We need a small owl-faced teaching robot on two driven wheels, for a supplier of technology-course kits to schools. Pupils of 12 to 16 each draw their own face, build the robot with hand tools and program it, so every face differs and nobody solders in class. It should drive at 0.3 m/s or more, follow the edge of a line, see a wall from 5 cm to 3 m away, show simple pictures, beep, and talk to a phone. Plan on 200 a year, at about €50 each for parts and shop time.

It lives on dry classroom floors. It has to fit a storage bay 280 long, 120 wide and 210 mm high with its leads folded in, and weigh under 300 g. It runs on 5 V, takes 2.9 W on the move, and should last 2.5 hours on a charge from an ordinary USB charger. The cell must be protected against short circuits, and a pupil must be able to stop the drives with one pull or push. Pupils are rough: expect 50 N when they press plugs home, 35 N when they pull out a tight power plug, and 10 N knocks on the head or sideways on a wheel. A dead drive must be replaceable with hand tools, without cutting anything apart. Next year's course may add two small arms at the front corners, so leave room. A bit of spare material for pupils' own additions would be good too.

Our shop has printers, a small mill and lathe, a laser cutter, a sheet-metal bench and an electronics corner. We have the usual suppliers for mouldings, castings, circuit boards, fasteners and hobby modules.

# The design

**What the classroom asks**

The robot weighs about 285 g, or 2.8 N: 274 g of pieces and some 11 g of leads. I expect its centre of mass 94 mm behind the front of the face and 42 mm up. Positions below count rearward from the front of the face. The hard loads come from hands, not from driving.

**Sheet instead of mouldings**

1. The structure is laser-cut 3 mm MDF, left bare. A simple mould at some €5,000 adds €25 to each of 200 robots, half the cost aim, and cannot make a different face per pupil. Printing can, but takes hours per face where the laser takes minutes. Acrylic is about 1.6 times as dense, and the sheet pieces already weigh some 70 g.

2. All sheet pieces share one thickness, and all but the spacers join by tabs in 3.2 mm slots, so one sheet and one laser setting cut them all.

**Drives that come out again**

3. Each wheel sits on a 9 g continuous-rotation servo with its driver inside. Two common yellow gearmotors of about 29 g would bring the robot to 325 g before adding a driver board.

4. The wheels are stock 60 mm ones for this servo. At 110 rpm they give π × 0.06 × 110/60 = 0.35 m/s. A 50 mm wheel gives 0.29 m/s and fails.

5. Reaching top speed in 0.3 s takes 0.285 × 0.35/0.3 = 0.33 N, plus about 0.25 N of drag at the front ball. That is 0.58 N × 0.03 m / 2 = 0.009 N m per servo, against 0.04 running and 0.13 at stall. The wheels carry 56% of the weight, so the tyres need a friction of 0.58/1.57 = 0.37, which rubber gives on a clean floor.

6. Each servo is bolted to a plate under the base, with its flange on the plate's inner face. Hot glue would be cheaper, but a dead servo would have to be cut out. With the wheel and battery off, the servo slides inward and drops out.

**Fitting the battery in the bay**

7. The supply is a 2600 mAh single-cell USB power bank with built-in charger and short-circuit protection. It gives 2.6 Ah × 3.7 V × 0.85 = 8.2 Wh, or 2.8 h at 2.9 W.

8. The bank lies under the base, between the servos. On top, behind the circuit board, it would make the robot about 288 mm long over its lead. A flat 60 mm wide bank in the same place would spread the wheels to 142 mm. The 24 mm bank leaves 5 mm to each servo and gives 106 mm over the tyres.

9. Two releasable ties hold the bank up, and a stop at each end is meant to keep it from sliding when a plug is pushed in or pulled out. The stops' windows pass the supply plug and a charging plug together. The rear stop hangs 7 mm over the floor and catches the robot when it rocks back about 12°.

**A front end that rolls, senses and catches**

10. A 19 mm ball caster runs 119 mm ahead of the axle. It is 23 mm high and the base's underside is at 36.25 mm, so it hangs from a shelf between two cheeks. The cheeks end 2.5 mm over the floor and land after about 3.5° of sideways lean. They run forward to the base's front edge, so they also land after about 4° of forward lean, 36 mm ahead of the ball.

11. The same shelf carries the line sensor, 98 mm ahead of the axle, where a small change of heading moves it well across the line. Its eye is 11 mm off centre, to ride on the line's edge, and 7.4 mm up.

**The owl**

12. An ultrasonic module makes the eyes; common infrared rangers stop at about 0.8 m. A 32 mm LED matrix fills the chest. Both push in from behind and are hot-glued. Two 18 mm legs go through the base. A brace stands behind the face on each side of the matrix, from the base to the shoulders, with one tab in the base and one in the face. The braces are 21 mm deep at the foot, and the Bluetooth module lies behind them. A 50 × 8 mm strip beside the head hangs on one 1.2 mm bridge, for the pupil to snap off and use.

**Power that bypasses the controller**

13. Both servos at stall draw 1.2 A and the rest 0.28 A, so the peak is about 1.5 A. The controller's USB diode takes 1 A. I therefore make an expansion board with its own mini-B inlet and 2 A resettable fuse. It feeds the servos directly and the controller through a diode. With 0.12 ohm in the path, 4.8 V remains. Pulling the mini-B plug stops both drives, so there is no separate switch.

14. Nineteen push-on jumpers join the modules to the board. Servo leads rise through two openings in the base. No lead crosses a moving joint.

**Making**

- Laser, 3 mm MDF: face plate, two face braces, base (with three scribed placing lines), two servo plates, two cheeks, shelf, two bank stops, five spacers. On the face plate, small bridges hold the head's right edge to the sheet and the nose's cut-out to the plate, and leave 0.3 mm stumps.
- Electronics corner: FR4 expansion board, etched, drilled and soldered before the kit ships. Its fuse and diode are not drawn.
- Bought: servos, wheels, caster, power bank, controller, sonar, matrix, Bluetooth, buzzer and line-sensor modules, pin headers and sockets, leads, ties, M2 and M3 screws with lock nuts.

**Assembly and service**

1. Glue the servo plates into the base; slide in and bolt the servos.
2. Bolt the caster and line sensor to the shelf, add the cheeks, and glue this carriage under the base.
3. Glue in the bank stops; strap in the bank.
4. Bolt the expansion board on its spacers; plug in the controller.
5. Glue the braces to the face, then glue both into the base; fit sonar and matrix, then Bluetooth and buzzer.
6. Fit the wheels with their centre screws; plug in the leads.

The ties release from below. The line sensor's trimmer is reached by screwdriver through the base.

**Check against the brief**

- Speed 0.3 m/s: met, about 0.34 m/s after ball drag.
- Line, pictures, beep, phone: modules fitted; line following to be tested. The HC-06 serves Android phones but not iPhones; the buyer must say whether that is enough, or a Bluetooth LE module must replace it.
- Wall at 5 cm to 3 m: to be tested with the face fitted. The module is rated 2 cm to 4 m.
- Bay 280 × 120 × 210: met, about 242 over the bent lead, 106 over the tyres, 184 over the sonar wires.
- Under 300 g: not shown. The estimate, 285 g with the leads, omits glue, fuse and diode; a finished robot must be weighed.
- 5 V, 2.9 W: 0.575 A × 5 V = 2.88 W by the listed currents; to be measured on the move.
- 2.5 h: met with a new cell, 2.8 h. Losing more than a tenth of its capacity uses up the margin, and the bank must then be replaced.
- Protected cell, USB charging: met by the bought bank.
- One-action stop: met by the supply plug.
- 50 N on plugs: missed at the power bank's plug, as the next point shows; to be tested at the others. The base sees 15 MPa at the front stop's slots, against about 23 MPa for thin MDF, but one servo's plain bushing can see 27 N. On the sonar's pins, ahead of the ball, a press of 2.8 × 67/16.7 = 11 N already tips the robot forward, and on the matrix's 2.8 × 67/16.3 = 12 N does. The cheeks' feet catch it at 4°. The press on the sonar's plugs, 158 mm above the ball's centre, then acts 16.7 + 158 × 0.07 = 28 mm ahead of the ball, still behind the feet at 36 mm.
- 35 N plug pull: missed in a skewed pull. The stop's tabs see 19 MPa if they share it equally, but 19 × 2 × 26/31 = 32 MPa if the bank bears on one side; only 3.6 mm of base remains behind the rear slots. Pressing that plug home with 50 N gives the front stop 19 × 50/35 = 27 MPa, also too much. Both stops need wider tabs or braces, and then a test.
- 10 N on the head: to be tested with the base held. At the eyes it would give the face plate alone 10 × 95/36.9 = 26 MPa beside the chest window, where 5 N is bearable. With the braces the neck sees the most, 10 × 72/39.8 = 18 MPa, from a knock on the ear tips. From behind, that knock pulls each brace's tab in the base with 10 × 129/(2 × 13.5) = 48 N, or 0.8 MPa over its glued sides. Standing free, the robot tips back at about 1 N; a longer push carries it over the rear stop, so a fall on its back must be tested too. The strip snaps off under 1 N.
- 10 N sideways on a wheel: to be tested. The plate's tabs see up to 15 MPa, but the servo's bushing has no published limit.
- Drive replacement: met.
- No soldering in class: met.
- Own faces, hand tools, programming: screws, glue and plugs suit hand tools, and the controller has its own USB socket. Own faces are open: the model holds one face, and a drawing template that keeps its slots, openings and neck must be made.
- Room for arms: met, with open corners 10 × 22 mm, which a 9 g servo's case, without its flange, overhangs by under 2 mm; their fixings are not designed, and four servos stalled at once would draw 2.7 A, more than the 2 A fuse holds. Two more servos would also bring the robot to 303 g. Arms therefore need a stronger supply and over 3 g saved elsewhere.
- Spare material: met by the strip.
- €50: not costed; parts and shop time must be priced before release. Untooled sheet, stock wheels and hobby modules serve it.

Other trade-offs: the servos have no encoders, so timed turns will drift, and bare MDF swells if wet.

design.py (build123d, millimetres) builds the pieces and their assembly, and ends with product, the parts list, where each made piece names the folder of its shop programs. Its other words: bodies: what moves as one, the first standing still; joins: how the copies of a body hold; joints: a tree, each at 0 in the pose drawn; rolls: how it runs on the floor; cables: drawn only; order: each copy with the way it comes from, and how far; show: about six seconds of the product at work; slack: loose by nature, but captive; along: threaded on before the wire is fixed; in_place: wound, tied or threaded where it sits; yearly: how many are made in a year; spec: the ratings, loads, sizes and flows of such a product; drives: what moves each axis. Part 1 of 2:

FILE: design.py
"""Owl: a two-wheeled teaching robot of laser-cut MDF, with sonar eyes and an LED matrix in its chest."""
import math

from build123d import *


# Sheet and joints
SHEET = 3
PLAY = 0.2
SLOT_W = SHEET + PLAY  # glued slot, which takes the thickest sheet
TAB_PLAY, MODULE_PLAY = 0.3, 0.4  # along a tab; round a hot-glued module
TAB_LEAD = 0.6  # chamfer that finds the slot
M2_HOLE, M3_HOLE = 2.4, 3.4

# Face plate; heights count from the top of the base
FACE_W = 57  # with the base held, the plate alone bears 5 N at the eyes, and the braces are there for 10 N; standing free, the robot gives way first
HEM = 2  # lower edge of the torso
LEG_W, LEG_GAP, LEG_DROP = 18, 10, 20
HEEL = 0.6  # step on each side of a leg, which seats on the base
TOE_X, TOE_NOTCH, TOE_R = 10.3, 3.5, 0.6
CHEST_Z = 23
SHOULDER_Z, CHIN_Z, NECK_W, CHIN_R = 57, 62, 26.5, 3
MOUTH_Z, MOUTH_W, MOUTH_H = 68.4, 20.5, 4
NOSE_Z, NOSE_D = 82.6, 12.5
EYE_Z, EYE_PITCH = 102, 26.5
TEMPLE_Z, CROWN_Z, CROWN_W, EAR_Z, EAR_SPAN = 104, 115.3, 38, 128.6, 39.6
CORNER_R = 1
EAR_R = 0.4
ARM_L, ARM_W, ARM_GAP = 50, 8, 0.4  # break-off strip beside the head, one cut away from it
BRIDGE_Z, BRIDGE_L = 84.7, 1.2  # the one bridge that holds it; under 1 N at the strip's end snaps it off
STUB_Z, STUB = 87, 0.3  # stumps of like bridges, on the right edge of the head and in the nose
SEAM_X = -(FACE_W + ARM_GAP) / 2

# Face braces, one on each side of the matrix
BRACE_X, BRACE_L, BRACE_TOP, BRACE_TAB = 21, 21, 6, 10  # depth on the base and at the shoulders
BRACE_Y, BRACE_Z = 15, 48  # middles of the tabs in the base and in the face

# Base; y counts from the front of the face
BASE_W, TONGUE_W, TONGUE_L, BASE_FRONT = 83, 63, 22, -11  # the corner notches are empty: this build has no arm servos
BASE_L, BASE_R = 198, 4  # rear end
MARKS = [(-41, 70), (-41, 81), (-34.5, 91)]  # outer ends of the scribed placing lines
MARK_END_X, MARK_SIZE = -27, 0.3
WIRE_WAY, WIRE_WAY_X = (20, 9), 15  # opening over the line sensor's trimmer, for a screwdriver and the sensor's wires
LEAD_WAY, LEAD_Y = (10, 5), 136  # openings for the servo leads
TIE_YS, TIE_SLOT = (100, 165), (3, 5)

# Wheel drive: 9 g micro servo, 22.3 x 11.8 x 26.3, holes 28 apart, 21-tooth spline of 4.8
AXLE_Y, WHEEL_D, TYRE_W, TRACK = 146, 60, 8, 98
AXLE_Z = WHEEL_D / 2
SERVO_L, SERVO_W, SERVO_SUNK, SERVO_DECK, SERVO_CAP = 22.3, 11.8, 16, 6.4, 10.3  # heights from the flange's inner face
SERVO_MID = (SERVO_L - SERVO_W) / 2  # from the shaft to the middle of the case
FLANGE_L, FLANGE_T, FLANGE_HOLES, SERVO_HOLE_D = 32.3, 2.4, 28, 2.2
SPLINE_D, SPLINE_ROOT, SPLINE_TEETH, SPLINE_L, SPLINE_TOP = 4.8, 4.3, 21, 2.5, 13.5
JOURNAL_D, GEAR_D, GEAR_T, SHAFT_THREAD = 5, 9, 2.5, 6
LEAD_DEPTH, LEAD_SLOT = 12, (1, 1.6, 4)  # the lead leaves the case this far behind the flange
CASE_R, IDLER_CAP_D, CASE_SCREW_D, CASE_SCREW_INSET, BUSH_PLAY = 0.8, 5.6, 2.2, 1.7, 0.06
SEAT_X = 33  # inner face of a servo's flange
PLATE_X = SEAT_X + FLANGE_T  # the plate lies outside the flange: the servo goes in shaft first, and its lead never crosses the plate
SOCKET_L, SOCKET_W = 23, 12.5  # socket for a 9 g servo
PLATE_H, PLATE_R, PLATE_TAB, PLATE_SHOULDER = 18, 3, 10, 2
BELLY = AXLE_Z + SOCKET_W / 2  # underside of the base over the floor
DECK = BELLY + SHEET

# Wheel: the stock 60 x 8 wheel for this servo, with the spline moulded in its hub
RIM_D, RIM_BORE, HUB_W = 54, 48, 7
GROOVE_W, GROOVE_DEPTH = 4, 1  # for the tyre's rib
SPOKES, SPOKE_W, SPOKE_T, WEB_D = 6, 5, 3, 15
BOSS_D, LEAD_IN, HEAD_BORE, HEAD_SEAT = 9, 0.4, 5, 4.5
TYRE_R, TREADS, TREAD_W, TREAD_DEPTH = 1, 60, 1, 0.4
HUB_X = (TRACK - HUB_W) / 2
SPLINE_SEAT = SEAT_X + SPLINE_TOP - HUB_X  # where the end of the spline bears, from the hub's inner face

# Caster carriage: close behind the face, so that the wheels carry 56% of the weight and the ball runs ahead of the line sensor
CASTER_Y, CASTER_H, BALL_D, CUP_D, CASTER_HOLES, CASTER_FLANGE = 27, 23, 19, 23, 31, 2
CASTER_EAR_W, CUP_H, CUP_EDGE, BALL_PLAY = 8, 17, 1.5, 0.1
CHEEK_X, CHEEK_L, CHEEK_TAB = 28, 22, 12
SKID_Z, SKID_R = 2.5, 2  # a cheek's foot hangs this far over the floor, and catches the robot after 3.5 degrees of lean sideways or 4 forward
SHELF_TAIL_W, SHELF_REAR, SHELF_R = 32, 56, 2  # the shelf's tail carries the line sensor
SHELF_TOP = CASTER_H + SHEET

# Headers and jumpers: 2.54 pitch, 0.64 square pins
PITCH, PIN, PIN_L, PIN_TAIL, PIN_HOLE = 2.54, 0.64, 6, 3, 1
GRIP, BEND_BACK = 0.04, 1.5  # a socket's sprung contact is narrower than its pin; a right-angle pin turns down behind its plastic
CONTACT, CONTACT_L = PIN - GRIP, PIN_L + 0.5
STRIP = 2.5  # width and height of a header's plastic
CRIMP_W, CRIMP_START, WINDOW_Z = 1.5, 0.8, 5
JUMPER_L, WIRE_D, CORE_D, USB_D = 14, 1.3, 1.1, 3.5
PCB = 1.6

# Expansion board, for an Arduino Nano: two rows of 15, 15.24 apart
BOARD_Y, BOARD_W, BOARD_L, BOARD_R = 100, 54, 58, 2
BOARD_HOLES, BOARD_HOLE_D, SPACER_D = (46, 50), 3.2, 8
NANO_PINS, NANO_ROWS, NANO_FIRST, SOCKET_H = 15, 6 * PITCH, -25, 8.5  # the first row counts from the board's middle
CHANNELS = 11  # ground, 5 V and signal pins beside each of the Nano's rear rows
SIGNAL_X = 14
PLUS_X, GROUND_X, PAD_X = SIGNAL_X + PITCH, SIGNAL_X + 2 * PITCH, SIGNAL_X + 4 * PITCH
ROW_YS = [NANO_FIRST + row * PITCH for row in range(NANO_PINS)]
CHANNEL_YS = ROW_YS[-CHANNELS:]
NANO_Y, BANK_Y = (ROW_YS[0] + ROW_YS[-1]) / 2, (CHANNEL_YS[0] + CHANNEL_YS[-1]) / 2
BOARD_Z = DECK + SHEET
BOARD_TOP = BOARD_Z + PCB
NANO_Z = BOARD_TOP + SOCKET_H + STRIP
SUPPLY_PROUD = 1  # the board's own USB mini-B supply socket stands out over its rear edge
SUPPLY_Y = BOARD_L / 2 + SUPPLY_PROUD
NANO_SIZE, NANO_CHIP, NANO_CHIP_Y, NANO_USB_PROUD = (17.8, 43.2), (7, 7, 1.2), -3, 1.5
HEADER_KINDS = ("Signal", "Plus", "Ground")  # from the Nano outward
LEFT_CHANNELS = ["A7", "A6", "A5", "A4", "A3", "A2", "A1", "A0", "AREF", "3V3", "D13"]
RIGHT_CHANNELS = [f"D{number}" for number in range(2, 13)]

# Modules
SONAR_SIZE, CAN_D, CAN_L, CAN_BORE, CAN_PROUD = (45, 20), 16, 12, 12.8, 4.5  # HC-SR04
SONAR_Y = CAN_L - CAN_PROUD
SONAR_PLUG_GAP = 2  # bare pin under the sockets
SONAR_HOLES, SONAR_HOLE_D, CRYSTAL, CRYSTAL_Y = (41, 16.4), 1.8, (10, 4, 3.5, 1.9), -7.5
SONAR_CHIP, SONAR_CHIP_XS, SONAR_CHIP_Y = (4, 8.7, 1.5), (-15, 0, 15), -2
CAN_EDGE, CONE_SECTION = 0.7, [(0, 0), (4.5, 0), (4.5, 1.5), (1, 1.5), (3.7, 3.8), (3.5, 4), (0, 2.2)]
MESH_PITCH, MESH_HOLE, MESH_T, MESH_SUNK, CAN_FLOOR = 0.9, 0.55, 0.3, 0.6, 5
MATRIX, MATRIX_T, DOTS, DOT_PITCH, DOT_D = 32, 7, 8, 4, 3  # 1088AS block on a MAX7219 board
MATRIX_Y, MATRIX_BOARD_L, MATRIX_HOLE_D, MATRIX_HOLE_INSET = 12, 50, 3, 3
LENS_L, RESIN, MATRIX_ROWS = 2, (31.4, 31.4, 1), 20
DRIVER, DRIVER_Y, DRIVER_CAP, DRIVER_CAP_AT = (31, 7.6, 7), 21, (4, 7), (9, 28)
RADIO_SIZE, RADIO_AT = (16, 35), (6, 34)  # the middle of its pin edge; the board and its plugs lie behind the face braces
RADIO_CORE, RADIO_CORE_Y = (13, 27, 2), -20.5
BUZZER_SIZE, BUZZER_AT, SOUNDER, SOUNDER_Y = (13, 32), (5, 57), (12, 8.5, 2), -24
TRACKER_SIZE, TRACKER_Y = (14, 32), 48  # the line sensor lies crosswise under the shelf, its screw on the centre line and its pins to the right
TRACKER_EYE, TRACKER_DROP = -11, 11  # from that screw: the eye rides on the edge of the line
TRACKER_MID, TRIMMER, TRIMMER_Y, TCRT, TCRT_PITCH, TCRT_LENS_D = 1, (7, 7, 5), 9, (10.2, 5.8, 10), 4, 3
TRACKER_PINS = TRACKER_MID + TRACKER_SIZE[1] / 2

# Supply
PACK_W, PACK_H, PACK_L, PACK_R = 24, 22, 95, 3
PACK_FRONT = 85  # the bank lies nearly over the axle
PACK_Z, PACK_REAR = BELLY - PACK_H / 2, PACK_FRONT + PACK_L
STOP_W, STOP_TAB, STOP_Z, STOP_R = 44, 9, 7, 8  # a stop at each end of the bank; the rear one is also the tail skid
STOP_WINDOW, STOP_PLAY = (18, 21), 0.3  # the window passes both plugs; the play lies at each end of the bank
STOP_YS = (PACK_FRONT - STOP_PLAY - SHEET / 2, PACK_REAR + STOP_PLAY + SHEET / 2)
STOP_TAB_PITCH = (STOP_W + STOP_WINDOW[0]) / 2
TIE_W, TIE_T, TIE_HEAD = 3.6, 1, (5, 4, 5.6)
INLET, INLET_Y, OUTLET_Y = (7, 2, 5), 6, -4  # USB micro-B charging inlet over the outlet, with room for both plugs
USB_A, USB_A_IN = (12, 4.5, 12), 10  # USB type A shell, and how deep it goes in
USB_MINI, MINI_SOCKET = (6.8, 3, 7), (7.7, 9.2, 4)  # USB mini-B shell and receptacle
MINI_PITCH, MINI_ROWS, MINI_PIN_D, MINI_PIN_HOLE = 0.8, (-7.8, -6.6), 0.4, 0.7  # five staggered pins, from the receptacle's mouth
MINI_LEG, MINI_LEG_X, MINI_LEG_Y, MINI_LEG_HOLE = (0.4, 1.5), 3.65, -3.7, 1.9  # the shell's two soldered legs
A_GRIP, MINI_GRIP, GRIP_TAPER, RELIEF_D, RELIEF_L = (16, 8, 20), (11, 8, 14), 3, 5.5, 10
LOOSE_AT, LOOSE_DROOP = (-145, 205, 26), 28  # the unplugged end of the supply lead

ON = (Align.CENTER, Align.CENTER, Align.MIN)
UNDER = (Align.CENTER, Align.CENTER, Align.MAX)
HANGING = (Align.CENTER, Align.MAX)
SIDES = (-1, 1)
LEG_X = (LEG_GAP + LEG_W) / 2
SERVO_Y = AXLE_Y + SERVO_MID
MINI_PINS = [((2 - k) * MINI_PITCH, MINI_ROWS[k % 2]) for k in range(5)]  # 5 V first, ground last
MINI_LEGS = [(side * MINI_LEG_X, MINI_LEG_Y) for side in SIDES]
TRACKER_TAILS = [((k - 1) * PITCH, TRACKER_PINS - STRIP - BEND_BACK + PIN / 2) for k in range(3)]
EYE_TAILS = [(sx * TCRT_PITCH / 2, sy * PITCH / 2) for sx in SIDES for sy in SIDES]
BOARD_SCREWS = [(sx * BOARD_HOLES[0] / 2, BOARD_Y + sy * BOARD_HOLES[1] / 2) for sx in SIDES for sy in SIDES]


# ---------------------------------------------------------------- made pieces

def make_face_plate():
    half = FACE_W / 2
    with BuildPart() as plate:
        with BuildSketch() as outline:
            with BuildLine():
                Polyline((0, HEM), (half, HEM), (half, SHOULDER_Z), (NECK_W / 2, SHOULDER_Z), (NECK_W / 2, CHIN_Z), (half, CHIN_Z), (half, TEMPLE_Z))
                TangentArc((half, TEMPLE_Z), (EAR_SPAN / 2, EAR_Z), tangent=(0, 1))
                Polyline((EAR_SPAN / 2, EAR_Z), (CROWN_W / 2, CROWN_Z), (0, CROWN_Z), (0, HEM))
            make_face()
            fillet([v for v in outline.vertices() if abs(v.X - half) + abs(v.Y - CHIN_Z) < 0.01], CHIN_R)
            fillet([v for v in outline.vertices() if min(abs(v.X - NECK_W / 2), abs(v.X - CROWN_W / 2)) < 0.01], CORNER_R)
            fillet(outline.vertices().sort_by(Axis.Y)[-1], EAR_R)
            with Locations((LEG_X, HEM / 2)):
                Rectangle(LEG_W + 2 * HEEL, HEM)
            with Locations((LEG_X, -LEG_DROP / 2)):
                Rectangle(LEG_W, LEG_DROP)
            fillet(outline.vertices().group_by(Axis.Y)[0], TOE_R)
            with Locations((TOE_X, TOE_NOTCH / 2 - LEG_DROP)):
                Rectangle(TOE_NOTCH, TOE_NOTCH, mode=Mode.SUBTRACT)
            mirror(about=Plane.YZ)
            with Locations((-half - ARM_GAP - ARM_W / 2, SHOULDER_Z + ARM_L / 2)):
                Rectangle(ARM_W, ARM_L)
            with Locations((SEAM_X, BRIDGE_Z)):
                Rectangle(ARM_GAP, BRIDGE_L)
            with Locations(*[(side * EYE_PITCH / 2, EYE_Z) for side in SIDES]):
                Circle((CAN_D + MODULE_PLAY) / 2, mode=Mode.SUBTRACT)
            with Locations((0, NOSE_Z)):
                Circle(NOSE_D / 2, mode=Mode.SUBTRACT)
            with Locations((half, STUB_Z)):
                Rectangle(2 * STUB, BRIDGE_L)
            with Locations((0, NOSE_Z - NOSE_D / 2)):
                Rectangle(BRIDGE_L, 2 * STUB)
            with Locations((0, MOUTH_Z)):
                RectangleRounded(MOUTH_W, MOUTH_H, CORNER_R, mode=Mode.SUBTRACT)
            with Locations(*[(side * BRACE_X, BRACE_Z) for side in SIDES]):
                Rectangle(SLOT_W, BRACE_TAB + TAB_PLAY, mode=Mode.SUBTRACT)
            with Locations((0, CHEST_Z)):
                Rectangle(MATRIX + MODULE_PLAY, MATRIX + MODULE_PLAY, mode=Mode.SUBTRACT)
        extrude(amount=SHEET)
    return plate.part


def make_face_brace():
    """Stands on the base behind the face; the origin lies on the base's top, at the back of the face."""
    with BuildPart() as brace:
        with BuildSketch() as outline:
            Polygon((0, 0), (BRACE_L, 0), (BRACE_TOP, SHOULDER_Z), (0, SHOULDER_Z), align=None)
            with Locations((BRACE_Y - SHEET, -SHEET / 2)):
                Rectangle(BRACE_TAB, SHEET)
            with Locations((-SHEET / 2, BRACE_Z)):
                Rectangle(SHEET, BRACE_TAB)
            chamfer(outline.vertices().group_by(Axis.Y)[0], TAB_LEAD)
            chamfer(outline.vertices().group_by(Axis.X)[0], TAB_LEAD)
        extrude(amount=SHEET)
    return brace.part


def make_base():
    with BuildPart() as base:
        with BuildSketch() as outline:
            with Locations((0, BASE_FRONT + (BASE_L + TONGUE_L) / 2)):
                Rectangle(BASE_W, BASE_L - TONGUE_L)
            fillet(outline.vertices().group_by(Axis.Y)[-1], BASE_R)
            with Locations((0, BASE_FRONT + TONGUE_L / 2)):
                Rectangle(TONGUE_W, TONGUE_L)
            with Locations(*[(side * LEG_X, SHEET / 2) for side in SIDES]):
                Rectangle(LEG_W + TAB_PLAY, SLOT_W, mode=Mode.SUBTRACT)
            with Locations(*[(side * BRACE_X, BRACE_Y) for side in SIDES]):
                Rectangle(SLOT_W, BRACE_TAB + TAB_PLAY, mode=Mode.SUBTRACT)
            with Locations(*[(side * CHEEK_X, CASTER_Y) for side in SIDES]):
                Rectangle(SLOT_W, CHEEK_TAB + TAB_PLAY, mode=Mode.SUBTRACT)
            with Locations((0, SERVO_Y)), GridLocations(2 * PLATE_X + SHEET, SOCKET_L + PLATE_TAB, 2, 2):
                Rectangle(SLOT_W, PLATE_TAB + TAB_PLAY, mode=Mode.SUBTRACT)
            with Locations(*[(0, y) for y in STOP_YS]), GridLocations(STOP_TAB_PITCH, 0, 2, 1):
                Rectangle(STOP_TAB + TAB_PLAY, SLOT_W, mode=Mode.SUBTRACT)
            with Locations(*[(side * (PACK_W + TIE_SLOT[0]) / 2, y) for side in SIDES for y in TIE_YS]):
                Rectangle(*TIE_SLOT, mode=Mode.SUBTRACT)
            with Locations((WIRE_WAY_X, TRACKER_Y)):
                RectangleRounded(*WIRE_WAY, 2 * CORNER_R, mode=Mode.SUBTRACT)
            with Locations(*[(side * (SEAT_X - LEAD_DEPTH), LEAD_Y) for side in SIDES]):
                RectangleRounded(*LEAD_WAY, CORNER_R, mode=Mode.SUBTRACT)
            with Locations(*BOARD_SCREWS):
                Circle(M3_HOLE / 2, mode=Mode.SUBTRACT)
        extrude(amount=SHEET)
        with BuildSketch(Plane.XY.offset(SHEET)):
            for x, y in MARKS:
                with Locations(((x + MARK_END_X) / 2, y)):
                    Rectangle(MARK_END_X - x, MARK_SIZE)
        extrude(amount=-MARK_SIZE, mode=Mode.SUBTRACT)
    return base.part


def make_servo_plate():
    """Hangs under the base, which closes the servo's socket; the origin lies on the base's underside."""
    with BuildPart() as plate:
        with BuildSketch() as outline:
            Rectangle(SOCKET_L + 2 * (PLATE_TAB + PLATE_SHOULDER), PLATE_H, align=HANGING)
            fillet(outline.vertices().group_by(Axis.Y)[0], PLATE_R)
            with Locations((0, SHEET / 2)), GridLocations(SOCKET_L + PLATE_TAB, 0, 2, 1):
                Rectangle(PLATE_TAB, SHEET)
            Rectangle(SOCKET_L, SOCKET_W, align=HANGING, mode=Mode.SUBTRACT)
            chamfer(outline.vertices().group_by(Axis.Y)[-1], TAB_LEAD)
            with Locations(*[(side * FLANGE_HOLES / 2, -SOCKET_W / 2) for side in SIDES]):
                Circle(M2_HOLE / 2, mode=Mode.SUBTRACT)
        extrude(amount=SHEET)
    return plate.part


def make_caster_cheek():
    """Hangs under the base, takes the shelf's tab and ends in a skid; the origin lies on the base's underside."""
    ahead = CASTER_Y - BASE_FRONT
    with BuildPart() as cheek:
        with BuildSketch() as outline:
            with Locations((-ahead, 0)):
                Rectangle(ahead + CHEEK_L / 2, BELLY - SKID_Z, align=(Align.MIN, Align.MAX))
            fillet(outline.vertices().group_by(Axis.Y)[0], SKID_R)
            with Locations((0, SHEET / 2)):
                Rectangle(CHEEK_TAB, SHEET)
            chamfer(outline.vertices().group_by(Axis.Y)[-1], TAB_LEAD)
            with Locations((0, SHELF_TOP - BELLY)):
                Rectangle(CHEEK_TAB + TAB_PLAY, SLOT_W, align=HANGING, mode=Mode.SUBTRACT)
        extrude(amount=SHEET)
    return cheek.part


def make_caster_shelf():
    """The origin lies over the ball. The window takes the line sensor's trimmer, so that the sensor can't swivel on its screw."""
    with BuildPart() as shelf:
        with BuildSketch() as outline:
            Rectangle(2 * CHEEK_X + SHEET, CHEEK_TAB)
            chamfer(outline.vertices(), TAB_LEAD)
            Rectangle(2 * CHEEK_X - SHEET, CHEEK_L)
            Rectangle(SHELF_TAIL_W, SHELF_REAR - CASTER_Y, align=(Align.CENTER, Align.MIN))
            fillet(outline.vertices().group_by(Axis.Y)[-1], SHELF_R)
            with Locations(*[(side * CASTER_HOLES / 2, 0) for side in SIDES], (0, TRACKER_Y - CASTER_Y)):
                Circle(M3_HOLE / 2, mode=Mode.SUBTRACT)
            with Locations((TRIMMER_Y, TRACKER_Y - CASTER_Y)):
                Rectangle(TRIMMER[1] + MODULE_PLAY, TRIMMER[0] + MODULE_PLAY, mode=Mode.SUBTRACT)
        extrude(amount=SHEET)
    return shelf.part


def make_bank_stop():
    """Hangs across an end of the power bank, and bears on it beside the plugs; the origin lies on the base's underside."""
    with BuildPart() as stop:
        with BuildSketch() as outline:
            Rectangle(STOP_W, BELLY - STOP_Z, align=HANGING)
            fillet(outline.vertices().group_by(Axis.Y)[0], STOP_R)
            with Locations((0, SHEET / 2)), GridLocations(STOP_TAB_PITCH, 0, 2, 1):
                Rectangle(STOP_TAB, SHEET)
            chamfer(outline.vertices().group_by(Axis.Y)[-1], TAB_LEAD)
            Rectangle(*STOP_WINDOW, align=HANGING, mode=Mode.SUBTRACT)
        extrude(amount=SHEET)
    return stop.part


def make_board_spacer():
    with BuildPart() as spacer:
        with BuildSketch():
            Circle(SPACER_D / 2)
            Circle(M3_HOLE / 2, mode=Mode.SUBTRACT)
        extrude(amount=SHEET)
    return spacer.part


def make_expansion_board():
    pins = [(side * NANO_ROWS / 2, y) for side in SIDES for y in ROW_YS]
    pins += [(side * x, y) for side in SIDES for x in (SIGNAL_X, PLUS_X, GROUND_X, PAD_X) for y in CHANNEL_YS]
    with BuildPart() as board:
        with BuildSketch():
            RectangleRounded(BOARD_W, BOARD_L, BOARD_R)
            with GridLocations(*BOARD_HOLES, 2, 2):
                Circle(BOARD_HOLE_D / 2, mode=Mode.SUBTRACT)
            with Locations(*pins):
                Circle(PIN_HOLE / 2, mode=Mode.SUBTRACT)
            with Locations((0, SUPPLY_Y)):
                with Locations(*MINI_PINS):
                    Circle(MINI_PIN_HOLE / 2, mode=Mode.SUBTRACT)
                with Locations(*MINI_LEGS):
                    Circle(MINI_LEG_HOLE / 2, mode=Mode.SUBTRACT)
        extrude(amount=PCB)
    return board.part


# ---------------------------------------------------------------- bought drive parts

def spline_outline():
    corners = [Vector((SPLINE_ROOT if k % 2 else SPLINE_D) / 2, 0).rotate(Axis.Z, k * 180 / SPLINE_TEETH) for k in range(2 * SPLINE_TEETH)]
    with BuildSketch() as outline:
        Polygon(*corners, align=None)
    return outline.sketch


def make_servo_case():
    """The shaft is the z axis, and the flange's inner face lies at z = 0."""
    with BuildPart() as case:
        with BuildSketch(Plane.XY.offset(-SERVO_SUNK)):
            with Locations((SERVO_MID, 0)):
                RectangleRounded(SERVO_L, SERVO_W, CASE_R)
        extrude(amount=SERVO_SUNK + SERVO_DECK)
        with BuildSketch():
            with Locations((SERVO_MID, 0)):
                RectangleRounded(FLANGE_L, SERVO_W, CASE_R)
                with GridLocations(FLANGE_HOLES, 0, 2, 1):
                    Circle(SERVO_HOLE_D / 2, mode=Mode.SUBTRACT)
        extrude(amount=FLANGE_T)
        with BuildSketch(Plane.XY.offset(SERVO_DECK)):
            Circle((SERVO_W - PLAY) / 2)
            with Locations((SERVO_W / 2, 0)):
                Circle(IDLER_CAP_D / 2)
        extrude(amount=SERVO_CAP - SERVO_DECK)
        with Locations((0, 0, SERVO_DECK - BUSH_PLAY)):
            Cylinder(GEAR_D / 2 + PLAY, GEAR_T + 2 * BUSH_PLAY, align=ON, mode=Mode.SUBTRACT)
            Cylinder((JOURNAL_D + BUSH_PLAY) / 2, SERVO_CAP, align=ON, mode=Mode.SUBTRACT)
        with Locations((-SERVO_W / 2, 0, -LEAD_DEPTH)):
            Box(*LEAD_SLOT, mode=Mode.SUBTRACT)
        with Locations((SERVO_MID, 0, -SERVO_SUNK)), GridLocations(SERVO_L - 2 * CASE_SCREW_INSET, SERVO_W - 2 * CASE_SCREW_INSET, 2, 2):
            Cylinder(CASE_SCREW_D / 2, CASE_R, align=ON, mode=Mode.SUBTRACT)
    return case.part


def make_servo_output():
    with BuildPart() as output:
        with Locations((0, 0, SERVO_DECK)):
            Cylinder(GEAR_D / 2, GEAR_T, align=ON)
            Cylinder(JOURNAL_D / 2, SPLINE_TOP - SPLINE_L - PLAY - SERVO_DECK, align=ON)
        with BuildSketch(Plane.XY.offset(SPLINE_TOP)):
            add(spline_outline())
        extrude(amount=-SPLINE_L - PLAY)
        with Locations((0, 0, SPLINE_TOP)):
            Hole(1, SHAFT_THREAD)
    return output.part


def make_wheel_hub():
    """The rim's inner face lies at z = 0; the boss has the 21-tooth 4.8 mm spline of a micro servo."""
    rim, mid, land, mouth = RIM_D / 2, HUB_W / 2, GROOVE_W / 2, SPLINE_SEAT - SPLINE_L
    with BuildPart() as hub:
        with BuildSketch(Plane.XZ):
            Polygon((RIM_BORE / 2, 0), (rim, 0), (rim, mid - land), (rim - GROOVE_DEPTH, mid - land + GROOVE_DEPTH), (rim - GROOVE_DEPTH, mid + land - GROOVE_DEPTH),
                    (rim, mid + land), (rim, HUB_W), (RIM_BORE / 2, HUB_W), align=None)
        revolve(axis=Axis.Z)
        with BuildSketch(Plane.XY.offset(HUB_W)):
            Circle(RIM_BORE / 2 + GROOVE_DEPTH)
            with BuildSketch(mode=Mode.SUBTRACT) as windows:
                Circle(RIM_BORE / 2)
                Circle(WEB_D / 2, mode=Mode.SUBTRACT)
                with PolarLocations(RIM_BORE / 4, SPOKES):
                    Rectangle(RIM_BORE / 2, SPOKE_W, mode=Mode.SUBTRACT)
                fillet(windows.vertices(), CORNER_R)
        extrude(amount=-SPOKE_T)
        with Locations((0, 0, mouth)):
            Cylinder(BOSS_D / 2, HUB_W - mouth, align=ON)
            Cone(SPLINE_D / 2 + LEAD_IN, SPLINE_D / 2 - LEAD_IN, 2 * LEAD_IN, align=ON, mode=Mode.SUBTRACT)
        with BuildSketch(Plane.XY.offset(mouth)):
            add(spline_outline())
        extrude(amount=SPLINE_L, mode=Mode.SUBTRACT)
        with Locations((0, 0, HUB_W)):
            CounterBoreHole(M2_HOLE / 2, HEAD_BORE / 2, HUB_W - HEAD_SEAT)
    return hub.part


def make_tyre():
    """As it sits on the rim, with its rib in the groove; the middle plane lies at z = 0."""
    bore, tread, half, land = RIM_D / 2, WHEEL_D / 2, TYRE_W / 2, GROOVE_W / 2
    with BuildPart() as tyre:
        with BuildSketch(Plane.XZ) as section:
            Polygon((bore, -half), (tread, -half), (tread, half), (bore, half), (bore, land), (bore - GROOVE_DEPTH, land - GROOVE_DEPTH),
                    (bore - GROOVE_DEPTH, GROOVE_DEPTH - land), (bore, -land), align=None)
            fillet(section.vertices().group_by(Axis.X)[-1], TYRE_R)
        revolve(axis=Axis.Z)
        with PolarLocations(tread, TREADS, start_angle=180 / TREADS):
            Box(2 * TREAD_DEPTH, TREAD_W, TYRE_W, mode=Mode.SUBTRACT)
    return tyre.part


def make_caster_cup():
    """The flange bears at z = 0."""
    with BuildPart() as cup:
        with BuildSketch():
            SlotCenterToCenter(CASTER_HOLES, CASTER_EAR_W)
            Circle(CUP_D / 2)
            with GridLocations(CASTER_HOLES, 0, 2, 1):
                Circle(M3_HOLE / 2, mode=Mode.SUBTRACT)
        extrude(amount=-CASTER_FLANGE)
        Cylinder(CUP_D / 2, CUP_H, align=UNDER)
        chamfer(cup.edges().group_by(Axis.Z)[0], CUP_EDGE)
        with Locations((0, 0, BALL_D / 2 - CASTER_H)):
            Sphere((BALL_D + BALL_PLAY) / 2, mode=Mode.SUBTRACT)
    return cup.part


def make_caster_ball():
    with BuildPart() as ball:
        Sphere(BALL_D / 2)
    return ball.part


def make_screw(d, length, head_d, head_h):
    """ISO 7045 pan head screw."""
    with BuildPart() as screw:
        Cylinder(head_d / 2, head_h, align=ON)
        fillet(screw.edges().group_by(Axis.Z)[-1], head_h / 2)
        Cylinder(d / 2, length, align=UNDER)
        with Locations((0, 0, head_h)), PolarLocations(0, 2, angular_range=180):
            Box(d * 0.9, d / 5, head_h / 2, align=UNDER, mode=Mode.SUBTRACT)
    return screw.part


def make_lock_nut(d, flats, hexagon, height):
    """ISO 10511 nut with a nylon insert."""
    with BuildPart() as nut:
        with BuildSketch():
            RegularPolygon(flats / 2, 6, major_radius=False)
        extrude(amount=hexagon)
        Cylinder(flats / 2 - PLAY, height, align=ON)
        Hole(d / 2)
    return nut.part


# ---------------------------------------------------------------- bought electrics

def make_block(width, length, height, radius=0.2):
    """A chip, crystal or trimmer, standing on z = 0."""
    with BuildPart() as block:
        with BuildSketch():
            RectangleRounded(width, length, radius)
        extrude(amount=height)
    return block.part


def make_module_board(size, middle=0.0, holes=(), hole_d=2.0, pins=()):
    """A module's bare board, its top at z = 0 and its middle at y = middle."""
    with BuildPart() as board:
        with BuildSketch():
            with Locations((0, middle)):
                RectangleRounded(*size, 0.5)
            if holes:
                with Locations(*holes):
                    Circle(hole_d / 2, mode=Mode.SUBTRACT)
            if pins:
                with Locations(*pins):
                    Circle(PIN_HOLE / 2, mode=Mode.SUBTRACT)
        extrude(amount=-PCB)
    return board.part


def make_pin_strip(ways, tail=0.0):
    """Straight header along x, standing on z = 0."""
    with BuildPart() as strip:
        Box(ways * PITCH, STRIP, STRIP, align=ON)
        with Locations((0, 0, -tail)), GridLocations(PITCH, 0, ways, 1):
            Box(PIN, PIN, tail + STRIP + PIN_L, align=ON)
    return strip.part


def make_angle_strip(ways, tail=0.0):
    """Right-angle header lying on z = 0; its pins point to +y from y = 0."""
    with BuildPart() as strip:
        Box(ways * PITCH, STRIP, STRIP, align=(Align.CENTER, Align.MAX, Align.MIN))
        with GridLocations(PITCH, 0, ways, 1):
            with Locations((0, PIN_L, STRIP / 2)):
                Box(PIN, PIN_L + STRIP + BEND_BACK, PIN, align=(Align.CENTER, Align.MAX, Align.CENTER))
            with Locations((0, -STRIP - BEND_BACK, -tail)):
                Box(PIN, PIN, tail + STRIP / 2, align=(Align.CENTER, Align.MIN, Align.MIN))
    return strip.part


def make_nano_socket():
    with BuildPart() as socket:
        Box(NANO_PINS * PITCH, STRIP, SOCKET_H, align=ON)
        with GridLocations(PITCH, 0, NANO_PINS, 1):
            Box(PIN, PIN, PIN_TAIL, align=UNDER)
            with Locations((0, 0, SOCKET_H)):
                Box(CONTACT, CONTACT, CONTACT_L, align=UNDER, mode=Mode.SUBTRACT)
    return socket.part


def make_wire_socket(ways):
    """Crimp housing of a jumper or servo lead: the mouth at z = 0, the latch windows toward -y."""
    with BuildPart() as housing:
        Box((ways - 1) * PITCH + STRIP, STRIP, JUMPER_L, align=ON)
        with GridLocations(PITCH, 0, ways, 1):
            Box(PIN_HOLE, PIN_HOLE, CRIMP_START, align=ON, mode=Mode.SUBTRACT)
            with Locations((0, 0, CRIMP_START)):
                Box(CRIMP_W, CRIMP_W, JUMPER_L, align=ON, mode=Mode.SUBTRACT)
            with Locations((0, -STRIP / 2, WINDOW_Z)):
                Box(CRIMP_W, STRIP / 2, CRIMP_W, mode=Mode.SUBTRACT)
    return housing.part


def make_crimp_contact():
    """The box contact in a housing, with the barb that shows in its window."""
    with BuildPart() as contact:
        with Locations((0, 0, CRIMP_START)):
            Box(CRIMP_W, CRIMP_W, JUMPER_L - CRIMP_START, align=ON)
        with Locations((0, -CRIMP_W / 2, WINDOW_Z)):
            Box(CRIMP_W, STRIP - CRIMP_W - PLAY, CRIMP_W)
        Box(CONTACT, CONTACT, CONTACT_L, align=ON, mode=Mode.SUBTRACT)
    return contact.part


def make_mini_socket():
    """USB mini-B receptacle, its mouth at y = 0."""
    with BuildPart() as socket:
        Box(*MINI_SOCKET, align=(Align.CENTER, Align.MAX, Align.MIN))
        with Locations((0, 0, MINI_SOCKET[2] / 2)):
            Box(USB_MINI[0] + 0.1, USB_MINI[2], USB_MINI[1] + 0.1, align=(Align.CENTER, Align.MAX, Align.CENTER), mode=Mode.SUBTRACT)
    return socket.part


def make_supply_socket():
    """USB mini-B receptacle with through-hole pins and shell legs, which take the push of plugging in."""
    shell = make_mini_socket()
    with BuildPart() as socket:
        add(shell)
        with Locations(*MINI_PINS):
            Cylinder(MINI_PIN_D / 2, PIN_TAIL, align=UNDER)
        with Locations(*MINI_LEGS):
            Box(*MINI_LEG, PIN_TAIL, align=UNDER)
    return socket.part


def make_sonar_can():
    with BuildPart() as can:
        Cylinder(CAN_D / 2, CAN_L, align=ON)
        fillet(can.edges().group_by(Axis.Z)[-1], CAN_EDGE)
        with Locations((0, 0, CAN_L)):
            Hole(CAN_BORE / 2, CAN_L - CAN_FLOOR)
    return can.part


def make_sonar_mesh():
    """The black liner of a can, closed by its gauze."""
    top, room = CAN_L - MESH_SUNK, CAN_BORE / 2 - MESH_T
    ticks = [k * MESH_PITCH for k in range(-7, 8)]
    with BuildPart() as mesh:
        with Locations((0, 0, CAN_FLOOR)):
            Cylinder(CAN_BORE / 2, top - CAN_FLOOR, align=ON)
        with Locations((0, 0, CAN_FLOOR + MESH_T)):
            Cylinder(room, top - CAN_FLOOR - 2 * MESH_T, align=ON, mode=Mode.SUBTRACT)
        with Locations(*[(x, y, top) for x in ticks for y in ticks if math.hypot(x, y) < room - MESH_HOLE]):
            Box(MESH_HOLE, MESH_HOLE, 3 * MESH_T, mode=Mode.SUBTRACT)
    return mesh.part


def make_sonar_cone():
    with BuildPart() as cone:
        with BuildSketch(Plane.XZ):
            Polygon(*CONE_SECTION, align=None)
        revolve(axis=Axis.Z)
    return cone.part


def make_matrix_lenses():
    """The resin that fills the block's 64 light guides; the block's front lies at z = 0."""
    with BuildPart() as lenses:
        with Locations((0, 0, -LENS_L)):
            Box(*RESIN, align=UNDER)
        with GridLocations(DOT_PITCH, DOT_PITCH, DOTS, DOTS):
            Cylinder(DOT_D / 2, LENS_L, align=UNDER)
    return lenses.part


def make_matrix_block():
    lenses = make_matrix_lenses()
    with BuildPart() as block:
        Box(MATRIX, MATRIX, MATRIX_T, align=UNDER)
        add(lenses, mode=Mode.SUBTRACT)
        with GridLocations(0, MATRIX_ROWS, 1, 2), Locations((0, 0, -MATRIX_T)):
            Box(DOTS * PITCH, STRIP, MATRIX_Y - MATRIX_T, align=UNDER)
    return block.part


def make_can(d, height, hole=0.0):
    """A sounder or capacitor, standing on z = 0."""
    with BuildPart() as can:
        Cylinder(d / 2, height, align=ON)
        fillet(can.edges().group_by(Axis.Z)[-1], 0.4)
        if hole:
            with Locations((0, 0, height)):
                Hole(hole / 2, 2)
    return can.part


def make_tracker_eye():
    with BuildPart() as eye:
        Box(*TCRT, align=ON)
        with GridLocations(TCRT_PITCH, 0, 2, 1):
            Cylinder(TCRT_LENS_D / 2, TRACKER_DROP, align=ON)
        fillet(eye.edges().group_by(Axis.Z)[-1], 0.9)
        with Locations(*EYE_TAILS):
            Box(PIN, PIN, PIN_TAIL, align=UNDER)
    return eye.part


def make_power_bank():
    """The end with the sockets lies at z = 0."""
    with BuildPart() as pack:
        with BuildSketch():
            RectangleRounded(PACK_W, PACK_H, PACK_R)
        extrude(amount=-PACK_L)
        with Locations((0, OUTLET_Y)):
            Box(USB_A[0], USB_A[1] - GRIP, USB_A_IN, align=UNDER, mode=Mode.SUBTRACT)  # USB type A outlet, with its retaining springs
        with Locations((0, INLET_Y)):
            Box(*INLET, align=UNDER, mode=Mode.SUBTRACT)
    return pack.part


def make_cable_tie():
    """Drawn tight round the power bank and the base between two slots; the bank's axis is z."""
    high = PACK_H + SHEET
    with BuildPart() as tie:
        with BuildSketch():
            with Locations((0, SHEET / 2)):
                RectangleRounded(PACK_W + 2 * TIE_T, high + 2 * TIE_T, TIE_T)
            with Locations((0, -PACK_H / 2 - TIE_T)):
                RectangleRounded(PACK_W + 2 * TIE_T, 2 * high, PACK_R + TIE_T, align=(Align.CENTER, Align.MIN), mode=Mode.INTERSECT)
            RectangleRounded(PACK_W, PACK_H, PACK_R, mode=Mode.SUBTRACT)
            Rectangle(PACK_W, PACK_H / 2 + SHEET, align=(Align.CENTER, Align.MIN), mode=Mode.SUBTRACT)
        extrude(amount=TIE_W / 2, both=True)
        with Locations((0, -PACK_H / 2)):
            Box(*TIE_HEAD, align=(Align.CENTER, Align.MAX, Align.CENTER))
    return tie.part


def make_plug_grip(size):
    """A USB plug's overmould with its strain relief; the front lies at z = 0."""
    width, height, length = size
    with BuildPart() as grip:
        with BuildSketch():
            RectangleRounded(width, height, 1.5)
        extrude(amount=length - GRIP_TAPER)
        with BuildSketch(Plane.XY.offset(length - GRIP_TAPER)):
            RectangleRounded(width, height, 1.5)
        with BuildSketch(Plane.XY.offset(length)):
            RectangleRounded(RELIEF_D + 0.5, RELIEF_D + 0.5, RELIEF_D / 2)
        loft()
        with Locations((0, 0, length)):
            Cone(RELIEF_D / 2, RELIEF_D / 2 - 0.4, RELIEF_L, align=ON)
    return grip.part


def make_plug_shell(size):
    width, height, length = size
    with BuildPart() as shell:
        Box(width, height, length, align=UNDER)
        with Locations((0, 0, -1)):
            Box(width - 0.8, height - 0.8, length, align=UNDER, mode=Mode.SUBTRACT)
    return shell.part


# ---------------------------------------------------------------- places

X, Y, Z = Vector(1, 0, 0), Vector(0, 1, 0), Vector(0, 0, 1)


def place(origin, x_dir=X, z_dir=Z):
    return Location(Plane(origin, x_dir, z_dir))


def on_axle(side, x, behind=0.0, facing=1):
    return place((side * x, AXLE_Y + behind, AXLE_Z), Y, X * side * facing)


def on_pins(header, ways, gap=0.0):
    """Places of the sockets on a right-angle header, in the order of its x."""
    return [header * place(((k - (ways - 1) / 2) * PITCH, gap, STRIP / 2), -X, Y) for k in range(ways)]


def on_channel(name, x=SIGNAL_X):
    """Place of a socket on the expansion board: the signal pin of a channel, or its 5 V or ground pin."""
    side, names = (-1, LEFT_CHANNELS) if name in LEFT_CHANNELS else (1, RIGHT_CHANNELS)
    return place((side * x, BOARD_Y + CHANNEL_YS[names.index(name)], BOARD_TOP + STRIP))


FLIP = Location((0, 0, -PCB), (0, 180, 0))  # onto a module's other side
SONAR = place((0, SONAR_Y, DECK + EYE_Z), X, -Y)
SONAR_PINS = SONAR * FLIP * Location((0, SONAR_SIZE[1] / 2))
EYES = [SONAR * Location((side * EYE_PITCH / 2, 0)) for side in SIDES]
CHEST = place((0, 0, DECK + CHEST_Z), X, -Y)
DISPLAY = CHEST * Location((0, 0, -MATRIX_Y))
DISPLAY_TOP = MATRIX_BOARD_L - MATRIX / 2
DISPLAY_PINS = DISPLAY * Location((0, DISPLAY_TOP))
RADIO = place((*RADIO_AT, DECK + PCB), -Y)
BUZZER = place((*BUZZER_AT, DECK + PCB), -Y)
TRACKER = place((0, TRACKER_Y, CASTER_H - SHEET), -Y)  # hangs from the shelf on a spacer, so that its solder tails stand free
TRACKER_HEADER = TRACKER * Location((0, TRACKER_PINS))
NANO = place((0, BOARD_Y + NANO_Y, NANO_Z + PCB))
A_PLUG = place((0, PACK_REAR + USB_A[2] - USB_A_IN, PACK_Z + OUTLET_Y), -X, Y)
LOOSE_WAY = X.rotate(Axis.Y, -LOOSE_DROOP)
MINI_PLUG = place(LOOSE_AT, Y, LOOSE_WAY)
SERVO_CHANNELS = {-1: "A0", 1: "D12"}
FLANGE_BOLTS = [(side, SERVO_MID + end * FLANGE_HOLES / 2) for side in SIDES for end in SIDES]


# ---------------------------------------------------------------- wiring

def wire_end(socket, leaving):
    """Where a wire meets its socket, and the way it runs there."""
    top = (socket * Location((0, 0, JUMPER_L))).position
    return top, (top - socket.position).normalized() * (1 if leaving else -1)


def ribbon(sockets, colours, pins, stations):
    """Jumpers side by side: (socket, socket, colour, course). A station is (middle, step from wire to wire, way)."""
    wires = []
    for k, (socket, colour, pin) in enumerate(zip(sockets, colours, pins)):
        far = on_channel(*pin)
        course = [(Vector(middle) + Vector(step) * (k - (len(sockets) - 1) / 2), Vector(way).normalized()) for middle, step, way in stations]
        wires.append((socket, far, colour, [wire_end(socket, True), *course, wire_end(far, False)]))
    return wires


BLACK, WHITE, GREY, PURPLE, BLUE = "#1c1c1c", "#f2eee0", "#9a9a92", "#9a5a82", "#2c5fb4"
GREEN, YELLOW, ORANGE, RED, BROWN = "#2a8a68", "#e8c428", "#ee7420", "#c8281e", "#6a3420"
JUMPERS = [
    *ribbon(on_pins(SONAR_PINS, 4, SONAR_PLUG_GAP)[::-1], [BLACK, WHITE, GREY, PURPLE], [("D7", GROUND_X), ("D7",), ("D8",), ("D9", PLUS_X)],
            [((-2.8, 21, 182.3), (1.35, 0, 0.2), (-0.2, 1, 0)), ((-3.8, 32, 173), (0.3, 1.4, 0), (0.15, 0.1, -1)), ((5, 37, 135), (0.3, 1.4, 0), (0.15, 0.2, -1)),
             ((12, 72, 96), (0, 1, 1), (0.1, 1, -0.7))]),
    *ribbon(on_pins(DISPLAY_PINS, 5), [GREEN, YELLOW, ORANGE, RED, BROWN], [("A1", PLUS_X), ("A1", GROUND_X), ("A1",), ("A2",), ("A3",)],
            [((-1.5, 18, 123), (1.5, 0, 0), (-0.1, 0.8, 1)), ((-1, 33, 135), (0, -1, 1.5), (0, 1, 0.65)), ((-3, 52, 141.5), (-1.5, 0, 0), (-0.35, 1, 0)),
             ((-10, 80, 118), (-0.7, -1.6, -0.4), (-0.15, 0.5, -1))]),
    *ribbon(on_pins(RADIO, 4), [RED, BLACK, GREEN, BLUE], [("D2", PLUS_X), ("D3", GROUND_X), ("D2",), ("D3",)],
            [((27, 34, 49), (0, -1.5, 0), (0, 0, 1)), ((12, 38, 68), (-1.2, -1, 0), (-0.6, 0.7, 0.7)), ((12, 70, 82), (-1.6, 0, 0.6), (0.2, 1, 0))]),
    *ribbon(on_pins(BUZZER, 3), [BLACK, YELLOW, RED], [("D5", GROUND_X), ("D5",), ("D6", PLUS_X)],
            [((26, 57, 49), (0, -1.5, 0), (0, 0, 1)), ((10, 68, 66), (-1.2, -1, 0), (-0.4, 0.8, 0.6)), ((11, 86, 73), (-1.2, 0, 1.3), (0.5, 1, 0))]),
    *ribbon(on_pins(TRACKER_HEADER, 3), [WHITE, RED, BLACK], [("A4",), ("A4", PLUS_X), ("A4", GROUND_X)],
            [((36.5, TRACKER_Y, 26.7), (0, -2, 0), (0, 0, 1)), ((30, TRACKER_Y, 32.2), (0, -1.5, 0), (-1, 0, 0)), ((21, TRACKER_Y, 38), (0, -1.5, 0), (-0.1, 0, 1)),
             ((6, 51, 58), (-0.8, -1.4, 0), (-1, 0.6, 0.8)), ((-11, 76, 76), (-1.6, -0.5, 0), (-0.4, 1, 0))]),
]


def servo_core(side, k):
    """One core of a servo's lead: out of the case, up through the base and forward to its plug; k runs from signal to ground."""
    x = side * (SEAT_X - LEAD_DEPTH + (k - 1) * (CORE_D + 0.1))
    return [(Vector(x, AXLE_Y - SERVO_W / 2 + 0.5, AXLE_Z), -Y), (Vector(x, LEAD_Y - 0.7, BELLY - 0.7), Z), (Vector(x, LEAD_Y - 0.7, DECK + 3), Z),
            (Vector(x - side * 3, BOARD_Y + 20, 72), -Y), wire_end(on_channel(SERVO_CHANNELS[side], SIGNAL_X + k * PITCH), False)]


SUPPLY_LEAD = [((A_PLUG * Location((0, 0, A_GRIP[2] + RELIEF_L))).position, Y), (Vector(-8, 229, 36), Vector(-0.7, 0, 1)), (Vector(-28, 218, 51), Vector(-1, -0.8, 0.3)),
               (Vector(-58, 205, 55), Vector(-1, -0.05, -0.08)), (Vector(-84, 205, 51), Vector(-1, 0, -0.22)), (Vector(LOOSE_AT) + LOOSE_WAY * (MINI_GRIP[2] + RELIEF_L), -LOOSE_WAY)]


def cable(d, colour, course):
    return {"d": d, "finish": f"{colour} plastic", "through": [["chassis", [round(v, 2) for v in at], [round(v, 3) for v in way.normalized()]] for at, way in course]}

if __name__ == "__main__":
    servo_plate, cheek, stop, spacer, brace = make_servo_plate(), make_caster_cheek(), make_bank_stop(), make_board_spacer(), make_face_brace()
    case, output, hub, tyre = make_servo_case(), make_servo_output(), make_wheel_hub(), make_tyre()
    m2_screw, board_screw, shelf_screw = make_screw(2, 8, 4, 1.6), make_screw(3, 12, 5.6, 2.4), make_screw(3, 10, 5.6, 2.4)
    m2_nut, m3_nut = make_lock_nut(2, 4, 1.6, 2.2), make_lock_nut(3, 5.5, 2.4, 4)
    channel_strip, nano_socket, nano_pins = make_pin_strip(CHANNELS, PIN_TAIL), make_nano_socket(), make_pin_strip(NANO_PINS)
    can, mesh, cone, soic = make_sonar_can(), make_sonar_mesh(), make_sonar_cone(), make_block(*SONAR_CHIP)
    jumper, servo_plug, contact, tie, display_pins = make_wire_socket(1), make_wire_socket(3), make_crimp_contact(), make_cable_tie(), make_angle_strip(5)
    sonar_board = make_module_board(SONAR_SIZE, holes=[(sx * SONAR_HOLES[0] / 2, sy * SONAR_HOLES[1] / 2) for sx in SIDES for sy in SIDES], hole_d=SONAR_HOLE_D)
    display_holes = [(side * (MATRIX / 2 - MATRIX_HOLE_INSET), y) for side in SIDES for y in (MATRIX_HOLE_INSET - MATRIX / 2, DISPLAY_TOP - MATRIX_HOLE_INSET)]
    display_board = make_module_board((MATRIX, MATRIX_BOARD_L), (MATRIX_BOARD_L - MATRIX) / 2, display_holes, MATRIX_HOLE_D)
    tracker_board = make_module_board(TRACKER_SIZE, TRACKER_MID, [(0, 0)], BOARD_HOLE_D, TRACKER_TAILS + [(x, TRACKER_EYE + y) for x, y in EYE_TAILS])
    assembly = Compound(children=[
        Location((0, 0, BELLY)) * make_base(),  # Base-1
        place((0, SHEET, DECK), X, -Y) * make_face_plate(),  # Face plate-1
        *[place((side * BRACE_X - SHEET / 2, SHEET, DECK), Y, X) * brace for side in SIDES],  # Face brace
        *[place((x, SERVO_Y, BELLY), Y, X) * servo_plate for x in (-PLATE_X - SHEET, PLATE_X)],  # Servo plate
        *[place((side * CHEEK_X - SHEET / 2, CASTER_Y, BELLY), Y, X) * cheek for side in SIDES],  # Caster cheek
        Location((0, CASTER_Y, CASTER_H)) * make_caster_shelf(),  # Caster shelf-1
        *[place((0, y + SHEET / 2, BELLY), X, -Y) * stop for y in STOP_YS],  # Bank stop
        Location((0, CASTER_Y, CASTER_H)) * make_caster_cup(),  # Caster cup-1
        Location((0, CASTER_Y, BALL_D / 2)) * make_caster_ball(),  # Caster ball-1
        *[on_axle(side, SEAT_X) * case for side in SIDES],  # Servo case
        *[on_axle(side, SEAT_X) * output for side in SIDES],  # Servo output
        *[on_axle(side, HUB_X) * hub for side in SIDES],  # Wheel hub
        *[on_axle(side, TRACK / 2) * tyre for side in SIDES],  # Tyre
        *[on_axle(side, HUB_X + HEAD_SEAT) * m2_screw for side in SIDES],  # Hub screw
        *[on_axle(side, PLATE_X + SHEET, behind) * m2_screw for side, behind in FLANGE_BOLTS],  # Servo screw
        *[on_axle(side, SEAT_X, behind, -1) * Rot(0, 0, 30) * m2_nut for side, behind in FLANGE_BOLTS],  # Servo nut
        *[Location((x, y, DECK)) * spacer for x, y in BOARD_SCREWS],  # Board spacer
        TRACKER * spacer,  # Board spacer-5
        Location((0, BOARD_Y, BOARD_Z)) * make_expansion_board(),  # Expansion board-1
        *[Location((x, y, BOARD_TOP)) * board_screw for x, y in BOARD_SCREWS],  # Board screw
        TRACKER * FLIP * board_screw,  # Board screw-5
        *[place((x, y, BELLY), X, -Z) * m3_nut for x, y in BOARD_SCREWS],  # Board nut
        Location((0, TRACKER_Y, SHELF_TOP)) * m3_nut,  # Board nut-5
        *[place((side * CASTER_HOLES / 2, CASTER_Y, CASTER_H - CASTER_FLANGE), X, -Z) * shelf_screw for side in SIDES],  # Shelf screw
        *[place((side * CASTER_HOLES / 2, CASTER_Y, SHELF_TOP), Y) * m3_nut for side in SIDES],  # Shelf nut
        *[place((side * SIGNAL_X, BOARD_Y + BANK_Y, BOARD_TOP), Y) * channel_strip for side in SIDES],  # Signal header
        *[place((side * PLUS_X, BOARD_Y + BANK_Y, BOARD_TOP), Y) * channel_strip for side in SIDES],  # Plus header
        *[place((side * GROUND_X, BOARD_Y + BANK_Y, BOARD_TOP), Y) * channel_strip for side in SIDES],  # Ground header
        *[place((side * NANO_ROWS / 2, BOARD_Y + NANO_Y, BOARD_TOP), Y) * nano_socket for side in SIDES],  # Controller socket
        Location((0, BOARD_Y + SUPPLY_Y, BOARD_TOP)) * make_supply_socket(),  # Supply socket-1
        NANO * make_module_board(NANO_SIZE),  # Controller board-1
        NANO * Location((0, NANO_CHIP_Y, 0), (0, 0, 45)) * make_block(*NANO_CHIP),  # Controller chip-1
        NANO * Location((0, NANO_SIZE[1] / 2 + NANO_USB_PROUD)) * make_mini_socket(),  # Controller USB socket-1
        *[place((side * NANO_ROWS / 2, BOARD_Y + NANO_Y, NANO_Z), Y, -Z) * nano_pins for side in SIDES],  # Controller pins
        SONAR * sonar_board,  # Sonar board-1
        *[eye * can for eye in EYES],  # Sonar can
        *[eye * mesh for eye in EYES],  # Sonar mesh
        *[eye * Location((0, 0, CAN_FLOOR + MESH_T)) * cone for eye in EYES],  # Sonar cone
        SONAR * Location((0, CRYSTAL_Y)) * make_block(*CRYSTAL),  # Sonar crystal-1
        *[SONAR * FLIP * Location((x, SONAR_CHIP_Y)) * soic for x in SONAR_CHIP_XS],  # Sonar chip
        SONAR_PINS * make_angle_strip(4),  # Sonar pins-1
        CHEST * make_matrix_block(),  # LED matrix block-1
        CHEST * make_matrix_lenses(),  # LED matrix lenses-1
        DISPLAY * display_board,  # Matrix board-1
        DISPLAY * Location((0, DRIVER_Y)) * make_block(*DRIVER),  # Matrix chip-1
        DISPLAY * Location(DRIVER_CAP_AT) * make_can(*DRIVER_CAP),  # Matrix capacitor-1
        DISPLAY_PINS * display_pins,  # Matrix pins-1
        DISPLAY * Location((0, -MATRIX / 2, 0), (0, 0, 180)) * display_pins,  # Matrix pins-2
        RADIO * make_module_board(RADIO_SIZE, -RADIO_SIZE[1] / 2),  # Radio board-1
        RADIO * Location((0, RADIO_CORE_Y)) * make_block(*RADIO_CORE),  # Radio core-1
        RADIO * make_angle_strip(4),  # Radio pins-1
        BUZZER * make_module_board(BUZZER_SIZE, -BUZZER_SIZE[1] / 2),  # Buzzer board-1
        BUZZER * Location((0, SOUNDER_Y)) * make_can(*SOUNDER),  # Buzzer-1
        BUZZER * make_angle_strip(3),  # Buzzer pins-1
        TRACKER * tracker_board,  # Line sensor board-1
        TRACKER * FLIP * Location((0, TRACKER_EYE)) * make_tracker_eye(),  # Line sensor eye-1
        TRACKER * Location((0, TRIMMER_Y)) * make_block(*TRIMMER),  # Line sensor trimmer-1
        TRACKER_HEADER * make_angle_strip(3, PIN_TAIL),  # Line sensor pins-1
        place((0, PACK_REAR, PACK_Z), -X, Y) * make_power_bank(),  # Power bank-1
        *[place((0, y, PACK_Z), -X, Y) * tie for y in TIE_YS],  # Cable tie
        A_PLUG * make_plug_grip(A_GRIP),  # USB A plug-1
        A_PLUG * make_plug_shell(USB_A),  # USB A shell-1
        MINI_PLUG * make_plug_grip(MINI_GRIP),  # USB mini plug-1
        MINI_PLUG * make_plug_shell(USB_MINI),  # USB mini shell-1
        *[on_channel(SERVO_CHANNELS[side], PLUS_X) * servo_plug for side in SIDES],  # Servo plug
        *[on_channel(SERVO_CHANNELS[side], x) * contact for side in SIDES for x in (SIGNAL_X, PLUS_X, GROUND_X)],  # Servo contact
        *[socket * jumper for wire in JUMPERS for socket in wire[:2]],  # Jumper socket
        *[socket * contact for wire in JUMPERS for socket in wire[:2]],  # Jumper contact
    ])


# ---------------------------------------------------------------- product

def copies(name, count, first=1):
    return [f"{name}-{k}" for k in range(first, first + count)]


def put(names, way, travel):
    return {"put": [names] if isinstance(names, str) else names, "from": list(way), "travel": travel}


def unit(name, parts):
    """The parts of one bought unit: {piece: (finish, material, grams)}."""
    return {piece: {"bought": name, "finish": finish, "material": material, "grams": grams} for piece, (finish, material, grams) in parts.items()}


def header_under(socket):
    """The header strip of the expansion board that a socket stands on."""
    x = socket.position.X
    return f"{HEADER_KINDS[round((abs(x) - SIGNAL_X) / PITCH)]} header-{1 if x < 0 else 2}"


def drive_steps(n, side):
    """The servo rises inside its plate and slides out through the socket; with the wheel and the bank off, it comes out the same way."""
    return [{"put": [f"Servo case-{n}", f"Servo output-{n}"], "path": [[-side * SPLINE_TOP, 0, 0], [0, 0, -30]]},
            put(copies("Servo screw", 2, 2 * n - 1), X * side, 15), put(copies("Servo nut", 2, 2 * n - 1), X * -side, 6)]


def wheel_steps(n, side):
    return [put([f"Wheel hub-{n}", f"Tyre-{n}"], X * side, 20), put(f"Hub screw-{n}", X * side, 15)]


WHEELS = [(1, -1, "left wheel"), (2, 1, "right wheel")]
MODULE_PINS = ["Sonar pins-1"] * 4 + ["Matrix pins-1"] * 5 + ["Radio pins-1"] * 4 + ["Buzzer pins-1"] * 3 + ["Line sensor pins-1"] * 3
HEADERS = [f"{kind} header-{n}" for kind in HEADER_KINDS for n in (1, 2)]
SERVO = "9 g continuous rotation micro servo 22.3 x 11.8 x 26.3, 5 V 0.15 A running, 0.6 A and 0.13 N m at stall, 110 rpm"
MDF = {"material": "MDF", "finish": "#b47c38 MDF"}
DARK, BLUE_BOARD = "black plastic", "#1c4f9c plastic"

product = {
    "name": "Owl teaching robot",
    "yearly": 200,
    # The plugs are the ends of ready-made leads, and the hub screw comes with the servo
    "pieces": {
        "Face plate": {"folder": "face_plate", **MDF},
        "Face brace": {"folder": "face_brace", **MDF},
        "Base": {"folder": "base", **MDF},
        "Servo plate": {"folder": "servo_plate", **MDF},
        "Caster cheek": {"folder": "caster_cheek", **MDF},
        "Caster shelf": {"folder": "caster_shelf", **MDF},
        "Bank stop": {"folder": "bank_stop", **MDF},
        "Board spacer": {"folder": "board_spacer", **MDF},
        "Expansion board": {"folder": "expansion_board", "material": "FR4", "finish": "#c0281e plastic"},
        "Servo case": {"bought": SERVO, "finish": "#1f3fb0 plastic", "material": "ABS", "grams": 8.5},
        "Servo output": {"bought": SERVO, "finish": "white plastic", "material": "acetal (POM)", "grams": 0.5,
                         "threads": [{"male": False, "d": 2, "pitch": 0.4, "from": [0, 0, SPLINE_TOP], "to": [0, 0, SPLINE_TOP - SHAFT_THREAD]}]},  # the screw forms this thread in the plastic, which locks it
        **unit("wheel 60 x 8 with rubber tyre, for a 21-tooth 4.8 mm micro servo spline", {"Wheel hub": (DARK, "ABS", 5), "Tyre": ("black rubber", "rubber NR", 6.5)}),
        **unit("ball caster with 19 mm plastic ball, 23 high", {"Caster cup": (DARK, "PA6", 4.5), "Caster ball": ("white plastic", "acetal (POM)", 5)}),
